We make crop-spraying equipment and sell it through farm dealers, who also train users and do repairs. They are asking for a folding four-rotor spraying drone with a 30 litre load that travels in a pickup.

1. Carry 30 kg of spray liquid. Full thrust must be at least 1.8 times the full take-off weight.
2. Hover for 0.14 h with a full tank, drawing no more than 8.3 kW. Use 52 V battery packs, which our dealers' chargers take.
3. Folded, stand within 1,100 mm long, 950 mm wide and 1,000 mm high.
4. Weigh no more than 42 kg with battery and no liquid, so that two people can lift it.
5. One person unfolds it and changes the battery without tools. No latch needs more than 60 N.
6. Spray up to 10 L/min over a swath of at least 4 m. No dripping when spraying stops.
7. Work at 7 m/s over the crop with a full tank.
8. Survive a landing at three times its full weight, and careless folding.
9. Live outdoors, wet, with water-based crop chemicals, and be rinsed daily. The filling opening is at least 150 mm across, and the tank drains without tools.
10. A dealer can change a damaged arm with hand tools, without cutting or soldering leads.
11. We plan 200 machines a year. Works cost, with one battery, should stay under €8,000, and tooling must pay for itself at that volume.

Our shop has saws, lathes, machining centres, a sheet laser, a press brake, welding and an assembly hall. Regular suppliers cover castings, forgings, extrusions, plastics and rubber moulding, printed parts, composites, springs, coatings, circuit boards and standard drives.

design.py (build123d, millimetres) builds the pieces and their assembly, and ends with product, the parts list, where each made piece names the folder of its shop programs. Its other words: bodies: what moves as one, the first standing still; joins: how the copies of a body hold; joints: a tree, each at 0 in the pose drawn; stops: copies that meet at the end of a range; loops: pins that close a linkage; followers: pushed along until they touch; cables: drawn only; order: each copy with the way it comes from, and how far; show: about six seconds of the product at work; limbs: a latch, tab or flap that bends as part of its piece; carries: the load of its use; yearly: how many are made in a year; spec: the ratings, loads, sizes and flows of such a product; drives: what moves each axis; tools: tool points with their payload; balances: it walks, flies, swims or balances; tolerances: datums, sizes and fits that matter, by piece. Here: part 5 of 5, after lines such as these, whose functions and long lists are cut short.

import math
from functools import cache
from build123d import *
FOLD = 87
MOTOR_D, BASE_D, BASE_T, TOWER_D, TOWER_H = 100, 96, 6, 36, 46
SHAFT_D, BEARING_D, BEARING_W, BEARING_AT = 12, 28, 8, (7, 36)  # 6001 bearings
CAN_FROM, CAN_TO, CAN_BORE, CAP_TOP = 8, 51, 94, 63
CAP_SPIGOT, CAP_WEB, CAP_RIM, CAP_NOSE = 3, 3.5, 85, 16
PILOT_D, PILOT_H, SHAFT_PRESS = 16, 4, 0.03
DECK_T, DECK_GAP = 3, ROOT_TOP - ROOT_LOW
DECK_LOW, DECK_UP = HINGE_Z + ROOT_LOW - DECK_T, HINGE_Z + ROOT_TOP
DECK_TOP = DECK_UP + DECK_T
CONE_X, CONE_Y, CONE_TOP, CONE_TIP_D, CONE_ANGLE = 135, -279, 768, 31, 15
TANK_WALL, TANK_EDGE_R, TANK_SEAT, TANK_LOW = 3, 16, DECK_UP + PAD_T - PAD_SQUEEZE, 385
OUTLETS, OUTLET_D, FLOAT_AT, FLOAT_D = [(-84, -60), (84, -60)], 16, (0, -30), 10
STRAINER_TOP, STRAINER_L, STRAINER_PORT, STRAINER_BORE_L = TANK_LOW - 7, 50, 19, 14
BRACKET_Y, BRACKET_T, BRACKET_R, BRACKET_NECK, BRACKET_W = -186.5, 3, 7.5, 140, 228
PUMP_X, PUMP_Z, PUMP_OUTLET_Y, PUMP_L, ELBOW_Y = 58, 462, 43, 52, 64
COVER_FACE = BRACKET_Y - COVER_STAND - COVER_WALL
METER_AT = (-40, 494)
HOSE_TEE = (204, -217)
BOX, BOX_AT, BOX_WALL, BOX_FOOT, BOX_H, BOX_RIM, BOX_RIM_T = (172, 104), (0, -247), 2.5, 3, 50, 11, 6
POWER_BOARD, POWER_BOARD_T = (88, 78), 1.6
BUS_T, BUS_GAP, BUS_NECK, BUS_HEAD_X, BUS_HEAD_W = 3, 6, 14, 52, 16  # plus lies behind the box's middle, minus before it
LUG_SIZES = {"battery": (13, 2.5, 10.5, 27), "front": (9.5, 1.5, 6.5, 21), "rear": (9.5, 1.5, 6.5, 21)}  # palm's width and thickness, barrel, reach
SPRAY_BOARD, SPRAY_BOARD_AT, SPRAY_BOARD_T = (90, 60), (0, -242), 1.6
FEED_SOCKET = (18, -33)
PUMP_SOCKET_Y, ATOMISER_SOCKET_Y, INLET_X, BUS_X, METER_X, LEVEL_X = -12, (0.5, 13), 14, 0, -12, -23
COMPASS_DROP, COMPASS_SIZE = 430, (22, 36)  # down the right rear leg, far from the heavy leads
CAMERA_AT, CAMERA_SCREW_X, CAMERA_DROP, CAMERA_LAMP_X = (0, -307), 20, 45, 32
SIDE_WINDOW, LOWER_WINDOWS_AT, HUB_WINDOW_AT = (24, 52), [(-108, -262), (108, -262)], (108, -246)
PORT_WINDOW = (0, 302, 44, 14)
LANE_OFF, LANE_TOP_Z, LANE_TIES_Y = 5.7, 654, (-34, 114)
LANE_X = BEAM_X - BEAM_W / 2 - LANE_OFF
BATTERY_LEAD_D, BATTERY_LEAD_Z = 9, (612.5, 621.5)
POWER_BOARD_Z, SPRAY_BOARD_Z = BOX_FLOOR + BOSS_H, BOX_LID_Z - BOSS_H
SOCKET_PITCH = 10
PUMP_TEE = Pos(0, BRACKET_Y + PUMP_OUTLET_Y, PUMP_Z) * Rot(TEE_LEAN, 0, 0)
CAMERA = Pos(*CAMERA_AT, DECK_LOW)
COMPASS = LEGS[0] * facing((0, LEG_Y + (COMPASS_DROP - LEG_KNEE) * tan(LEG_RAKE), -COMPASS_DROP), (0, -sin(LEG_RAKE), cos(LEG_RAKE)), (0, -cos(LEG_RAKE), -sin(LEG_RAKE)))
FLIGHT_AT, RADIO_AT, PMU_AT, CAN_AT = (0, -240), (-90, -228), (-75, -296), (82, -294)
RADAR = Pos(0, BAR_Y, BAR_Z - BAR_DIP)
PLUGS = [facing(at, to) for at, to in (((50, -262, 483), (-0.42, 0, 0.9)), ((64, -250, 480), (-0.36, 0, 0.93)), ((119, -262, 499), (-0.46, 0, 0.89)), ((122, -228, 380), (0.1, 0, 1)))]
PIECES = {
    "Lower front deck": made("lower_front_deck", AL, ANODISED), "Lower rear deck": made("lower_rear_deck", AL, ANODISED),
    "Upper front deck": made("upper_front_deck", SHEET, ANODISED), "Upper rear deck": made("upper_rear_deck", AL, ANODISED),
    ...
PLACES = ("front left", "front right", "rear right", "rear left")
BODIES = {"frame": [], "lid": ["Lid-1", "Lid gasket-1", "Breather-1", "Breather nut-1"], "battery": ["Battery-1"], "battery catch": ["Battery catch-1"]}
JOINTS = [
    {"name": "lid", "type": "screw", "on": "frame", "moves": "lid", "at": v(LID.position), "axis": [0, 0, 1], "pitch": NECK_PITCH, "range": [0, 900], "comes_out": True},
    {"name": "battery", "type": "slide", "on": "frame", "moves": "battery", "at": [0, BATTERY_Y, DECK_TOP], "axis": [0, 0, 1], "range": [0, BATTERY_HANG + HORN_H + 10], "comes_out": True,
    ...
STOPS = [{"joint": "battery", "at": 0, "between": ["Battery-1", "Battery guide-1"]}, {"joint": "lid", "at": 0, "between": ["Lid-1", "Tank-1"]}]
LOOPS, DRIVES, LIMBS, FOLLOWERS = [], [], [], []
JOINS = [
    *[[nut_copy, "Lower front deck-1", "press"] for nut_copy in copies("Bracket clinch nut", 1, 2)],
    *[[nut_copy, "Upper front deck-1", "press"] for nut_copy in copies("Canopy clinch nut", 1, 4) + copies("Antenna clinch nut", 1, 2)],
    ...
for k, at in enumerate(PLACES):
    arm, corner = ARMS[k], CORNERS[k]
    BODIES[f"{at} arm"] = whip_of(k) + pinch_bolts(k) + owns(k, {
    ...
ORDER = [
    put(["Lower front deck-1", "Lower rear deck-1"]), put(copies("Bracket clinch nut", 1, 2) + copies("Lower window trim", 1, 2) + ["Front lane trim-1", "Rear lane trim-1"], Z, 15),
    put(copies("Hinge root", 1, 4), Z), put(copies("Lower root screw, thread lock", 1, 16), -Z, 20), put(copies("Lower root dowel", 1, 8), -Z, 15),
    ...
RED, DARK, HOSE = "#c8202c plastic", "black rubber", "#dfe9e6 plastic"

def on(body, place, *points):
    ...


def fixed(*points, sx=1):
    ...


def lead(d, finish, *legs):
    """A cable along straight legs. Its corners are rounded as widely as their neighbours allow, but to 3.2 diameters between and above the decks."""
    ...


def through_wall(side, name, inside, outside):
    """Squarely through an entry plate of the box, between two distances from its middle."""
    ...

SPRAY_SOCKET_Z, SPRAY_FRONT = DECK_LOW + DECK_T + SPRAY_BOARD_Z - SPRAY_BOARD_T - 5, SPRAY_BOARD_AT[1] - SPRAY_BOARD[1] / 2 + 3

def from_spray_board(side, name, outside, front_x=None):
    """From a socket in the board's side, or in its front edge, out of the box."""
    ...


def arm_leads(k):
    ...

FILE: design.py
def spray_leads():
    meter_y, meter_z, inlet_y, port_z = COVER_FACE - 10, METER_AT[1] + 4, BRACKET_Y + ELBOW_Y, STRAINER_TOP - STRAINER_PORT
    leads = [lead(8, HOSE, on("frame", PUMP_TEE, (0, 0, 20), (0, 0, 50)), fixed((12, -200, 543), (METER_AT[0], meter_y, 547), (METER_AT[0], meter_y, meter_z + 14))),
             lead(3, DARK, from_spray_board(-1, "meter", 104, METER_X), fixed((-104, -278, 575), (-66, -236, 545), (-66, -214, 512), (METER_AT[0] - 8, meter_y, meter_z + 6))),
             lead(3, DARK, from_spray_board(-1, "level", 115, LEVEL_X), fixed((-114, -274, 572), (-90, -190, 522), (-100, -140, 512), (-100, -116, 490), (-108, -116, 345), (-60, -96, 338), (*FLOAT_AT, 345), (*FLOAT_AT, TANK_LOW - 13)))]
    for sx in (-1, 1):
        y = SPRAY_BOARD_AT[1] + PUMP_SOCKET_Y
        leads += [lead(12, HOSE, fixed((OUTLETS[1][0], OUTLETS[1][1] - 26, port_z), (OUTLETS[1][0], inlet_y - 2, port_z), (PUMP_X, inlet_y, 420), (PUMP_X, inlet_y, PUMP_Z - 22), sx=sx)),
                  lead(8, HOSE, fixed((METER_AT[0] + 32 * sx, meter_y, meter_z), (METER_AT[0] + 62 * sx, meter_y, meter_z), *[(80, -214, 478)] * (sx > 0), (sx * 150, -218, 495), (sx * HOSE_TEE[0], HOSE_TEE[1], 535),
                                      (sx * HOSE_TEE[0], HOSE_TEE[1], DECK_LOW - 25))),
                  lead(4, DARK, from_spray_board(sx, "pump", 116), fixed((114, y, 560), (84, -192, 526), (78, -165, 512), (PUMP_X + 12, -163, PUMP_Z + 22), sx=sx))]
    return leads


def body_leads():
    feed_y, top = BOX_AT[1] + FEED_SOCKET[1], DECK_LOW + DECK_T + POWER_BOARD_Z + POWER_BOARD_T
    low, high = DECK_TOP + 7, DECK_TOP + 13

    def to_hub(n, z=652):
        """Up through the deck into socket n of the CAN hub."""
        x, up = CAN_AT[0] + SOCKET_PITCH * (n - 3), (HUB_WINDOW_AT[0] - 7 + 5 * max(n - 3, 0), HUB_WINDOW_AT[1] - 8 + 6 * min(n, 3))
        return fixed((*up, z), (*up, low), (x, -262, low), (x, CAN_AT[1] + 16, low))

    def plug(n, *along):
        return on("frame", PLUGS[n], *[(0, 0, z) for z in along])

    leads = [lead(BATTERY_LEAD_D, finish, fixed((10 * pole, PORT_WINDOW[1], DECK_TOP), (10 * pole, PORT_WINDOW[1], z), (-146, PORT_WINDOW[1], z), (-146, 262, z), (-131, 240, z), (-131, 218, z), (-LANE_X, 165, z), (-LANE_X, -187 + 3 * pole, z)),
                  through_wall(-1, ("battery", pole), BUS_HEAD_X + LUG_SIZES["battery"][3] - 1, 104)[::-1]) for finish, pole, z in zip((RED, DARK), (1, -1), BATTERY_LEAD_Z)]
    return leads + [
        lead(4, RED, fixed((FEED_SOCKET[0], feed_y, top + 8), (FEED_SOCKET[0], feed_y - 2, SPRAY_SOCKET_Z), (INLET_X, SPRAY_FRONT, SPRAY_SOCKET_Z))),
        lead(4, RED, fixed((-FEED_SOCKET[0], feed_y, top + 8), (-FEED_SOCKET[0], feed_y, 640.5)), through_wall(-1, "module", 60, 100),
             fixed((-100, -308, 641), (-24, -308, 646), (-24, -302, low), (PMU_AT[0] + 23, PMU_AT[1] - 5, low))),
        lead(3, DARK, fixed((PMU_AT[0] + 23, PMU_AT[1] + 5, low), (-30, PMU_AT[1] + 5, low), (25, CAN_AT[1], low), (CAN_AT[0] - 37, CAN_AT[1], low))),
        lead(3, DARK, fixed((PMU_AT[0] - 5, PMU_AT[1] + 15, low), (PMU_AT[0] - 5, -274, low), (RADIO_AT[0], -261, 681), (RADIO_AT[0], RADIO_AT[1] - 24, 681))),
        lead(3, DARK, fixed((PMU_AT[0] + 5, PMU_AT[1] + 15, low), (PMU_AT[0] + 5, -268, low), (-42, FLIGHT_AT[1] - 10, high), (-22, FLIGHT_AT[1] - 10, high))),
        lead(3, DARK, fixed((RADIO_AT[0] + 31, RADIO_AT[1] + 10, 681), (-49, RADIO_AT[1] + 10, 681), (-33, FLIGHT_AT[1] + 10, high), (-22, FLIGHT_AT[1] + 10, high))),
        lead(3, DARK, fixed((CAN_AT[0] - 37, CAN_AT[1] + 10, low), (30, CAN_AT[1] + 10, low), (38, FLIGHT_AT[1] - 10, high), (22, FLIGHT_AT[1] - 10, high))),
        lead(3, DARK, from_spray_board(1, "bus", 99, BUS_X), fixed((99, -309, 643), (27, -309, 644), (27, CAN_AT[1] - 10, low), (CAN_AT[0] - 37, CAN_AT[1] - 10, low))),
        lead(2.5, DARK, fixed((CONE_X, CONE_Y + 5, low), (CONE_X, FLIGHT_AT[1], high + 2), (60, FLIGHT_AT[1], high), (22, FLIGHT_AT[1], high))),
        lead(2.5, DARK, fixed((5 - CONE_X, CONE_Y, low), (-112, CONE_Y + 10, 690), (-50, -262, 696), (-42, FLIGHT_AT[1], high), (-22, FLIGHT_AT[1], high))),
        lead(3, DARK, fixed((18, PORT_WINDOW[1], DECK_TOP), (18, PORT_WINDOW[1], 652), (115, PORT_WINDOW[1], 658), (156, PORT_WINDOW[1], 658), (130, 226, 658), *[(LANE_X, y, LANE_TOP_Z) for y in (165, -170, -196)], (122, -206, 656)), to_hub(6, LANE_TOP_Z)),
        lead(3, DARK, on("frame", RADAR, (38, 0, -20), (64, 0, -20), (150, -4, 22)), fixed((176, 164, 345), (205, 155, 400), (165, 105, 560), (LANE_X, 60, 610.5), (LANE_X, -196, 610.5), (124, -216, 614)), to_hub(5, 632)),
        lead(3, DARK, on("frame", RADAR, (38, 10, -20), (64, 10, -20), (150, 14, 22), (215, 24, 10)), on("frame", COMPASS, (-20, 0, 70), (-20, 0, COMPASS_SIZE[1] / 2))),
        lead(3, DARK, on("frame", CAMERA, (20, 4, -CAMERA_DROP), (20, 24, -CAMERA_DROP)), fixed((100, -282, 570), (100, -282, 622)), to_hub(0)),
        lead(3, DARK, on("frame", CAMERA, (20, 4, -CAMERA_DROP - 4), (20, 24, -CAMERA_DROP - 4)),
             fixed((105, -282, 566), (105, -282, 622), (115, -266, 645), (115, -266, 701), (RADIO_AT[0] + SOCKET_PITCH, -274, 701),
                   *[(RADIO_AT[0] + SOCKET_PITCH, y, 681) for y in (-274, RADIO_AT[1] - 24)])),
        lead(3, DARK, plug(1, 0, 40, 62), fixed((101, -246, 580), (101, -244, 622)), to_hub(2)),
        lead(3, DARK, plug(3, 0, 46, 74), fixed((128, -226, 540), (110, -243, 585), (110, -243, 622)), to_hub(4)),
        lead(3, DARK, plug(0, 0, 39, 59), fixed((100, -264, 580), (100, -262, 622)), to_hub(1)),
        lead(3, DARK, plug(2, 0, 46, 66), fixed((113, -276, 590), (113, -276, 618)), to_hub(3)),
        lead(3, DARK, plug(0, -20, -39, -109), fixed((148, -290, 326), (201, -298, 346), (183, -280, 410)), plug(2, -71, -46, -20)),
    ]


CABLES = [cable for k in range(4) for cable in arm_leads(k)] + spray_leads() + body_leads()


def everywhere(values):
    return {f"{at} {joint}": value for at in PLACES for joint, value in values.items()}


product = {
    "name": "Folding four-rotor agricultural spraying drone",
    "yearly": 200,
    "pieces": PIECES, "bodies": BODIES, "joins": JOINS, "joints": JOINTS, "stops": STOPS, "loops": LOOPS, "limbs": LIMBS, "followers": FOLLOWERS, "drives": DRIVES, "cables": CABLES, "order": ORDER,
    "balances": True,  # it flies
    "tools": [{"on": "Tank-1", "at": [0, -20, 620], "payload_kg": 30}],
    "carries": [{"on": ["Tank-1"], "newtons": 300}],
    "show": [
        {"move": everywhere({"holder": 400}), "seconds": 0.6},
        {"move": everywhere({"arm fold": FOLD}), "seconds": 1.6},
        {"move": everywhere({"blade 1": 90, "blade 2": 90, "rod fold": 90}), "seconds": 1.2},
        {"move": everywhere({"rotor": 1440, "atomiser": 2880}), "seconds": 3.2, "steady": True},
    ],
    "spec": {"grams": 36500, "volts": 52, "watts": 8300, "run_hours": 0.14, "use": "outdoor, wet",
             "loads": [{"joint": f"{at} arm fold", "newton_metres": 180} for at in PLACES[1:3]]},  # design thrust, 350 N at 515 mm
    "tolerances": {  # bearing seats M7 and k6, and the shaft's press fit in the cap
        "Motor base": {"datums": [[BASE_D / 2 - 4, 0, 0]], "features": [{"at": [BEARING_D / 2, 0, TOWER_H / 2], "size": [-0.021, 0]}]},
        "Motor shaft": {"datums": [[SHAFT_D / 2, 0, TOWER_H / 2]],
                        "features": [{"at": [SHAFT_D / 2, 0, TOWER_H / 2], "size": [0, 0.012]}, {"at": [(SHAFT_D + SHAFT_PRESS) / 2, 0, CAN_TO], "size": "js6"}]},
        "Rotor cap": {"datums": [[CAP_RIM / 2, 0, CAP_TOP]], "features": [{"at": [SHAFT_D / 2, 0, CAN_TO], "size": "H6"}]},
        # The dowels' holes are reamed through deck and root once the screws are tight, and the blade bolts' through clamp and hub
        "together": [*[["Hinge root", f"{level} {end} deck"] for level in ("Lower", "Upper") for end in ("front", "rear")], ["Propeller hub", "Propeller clamp"]]},
}
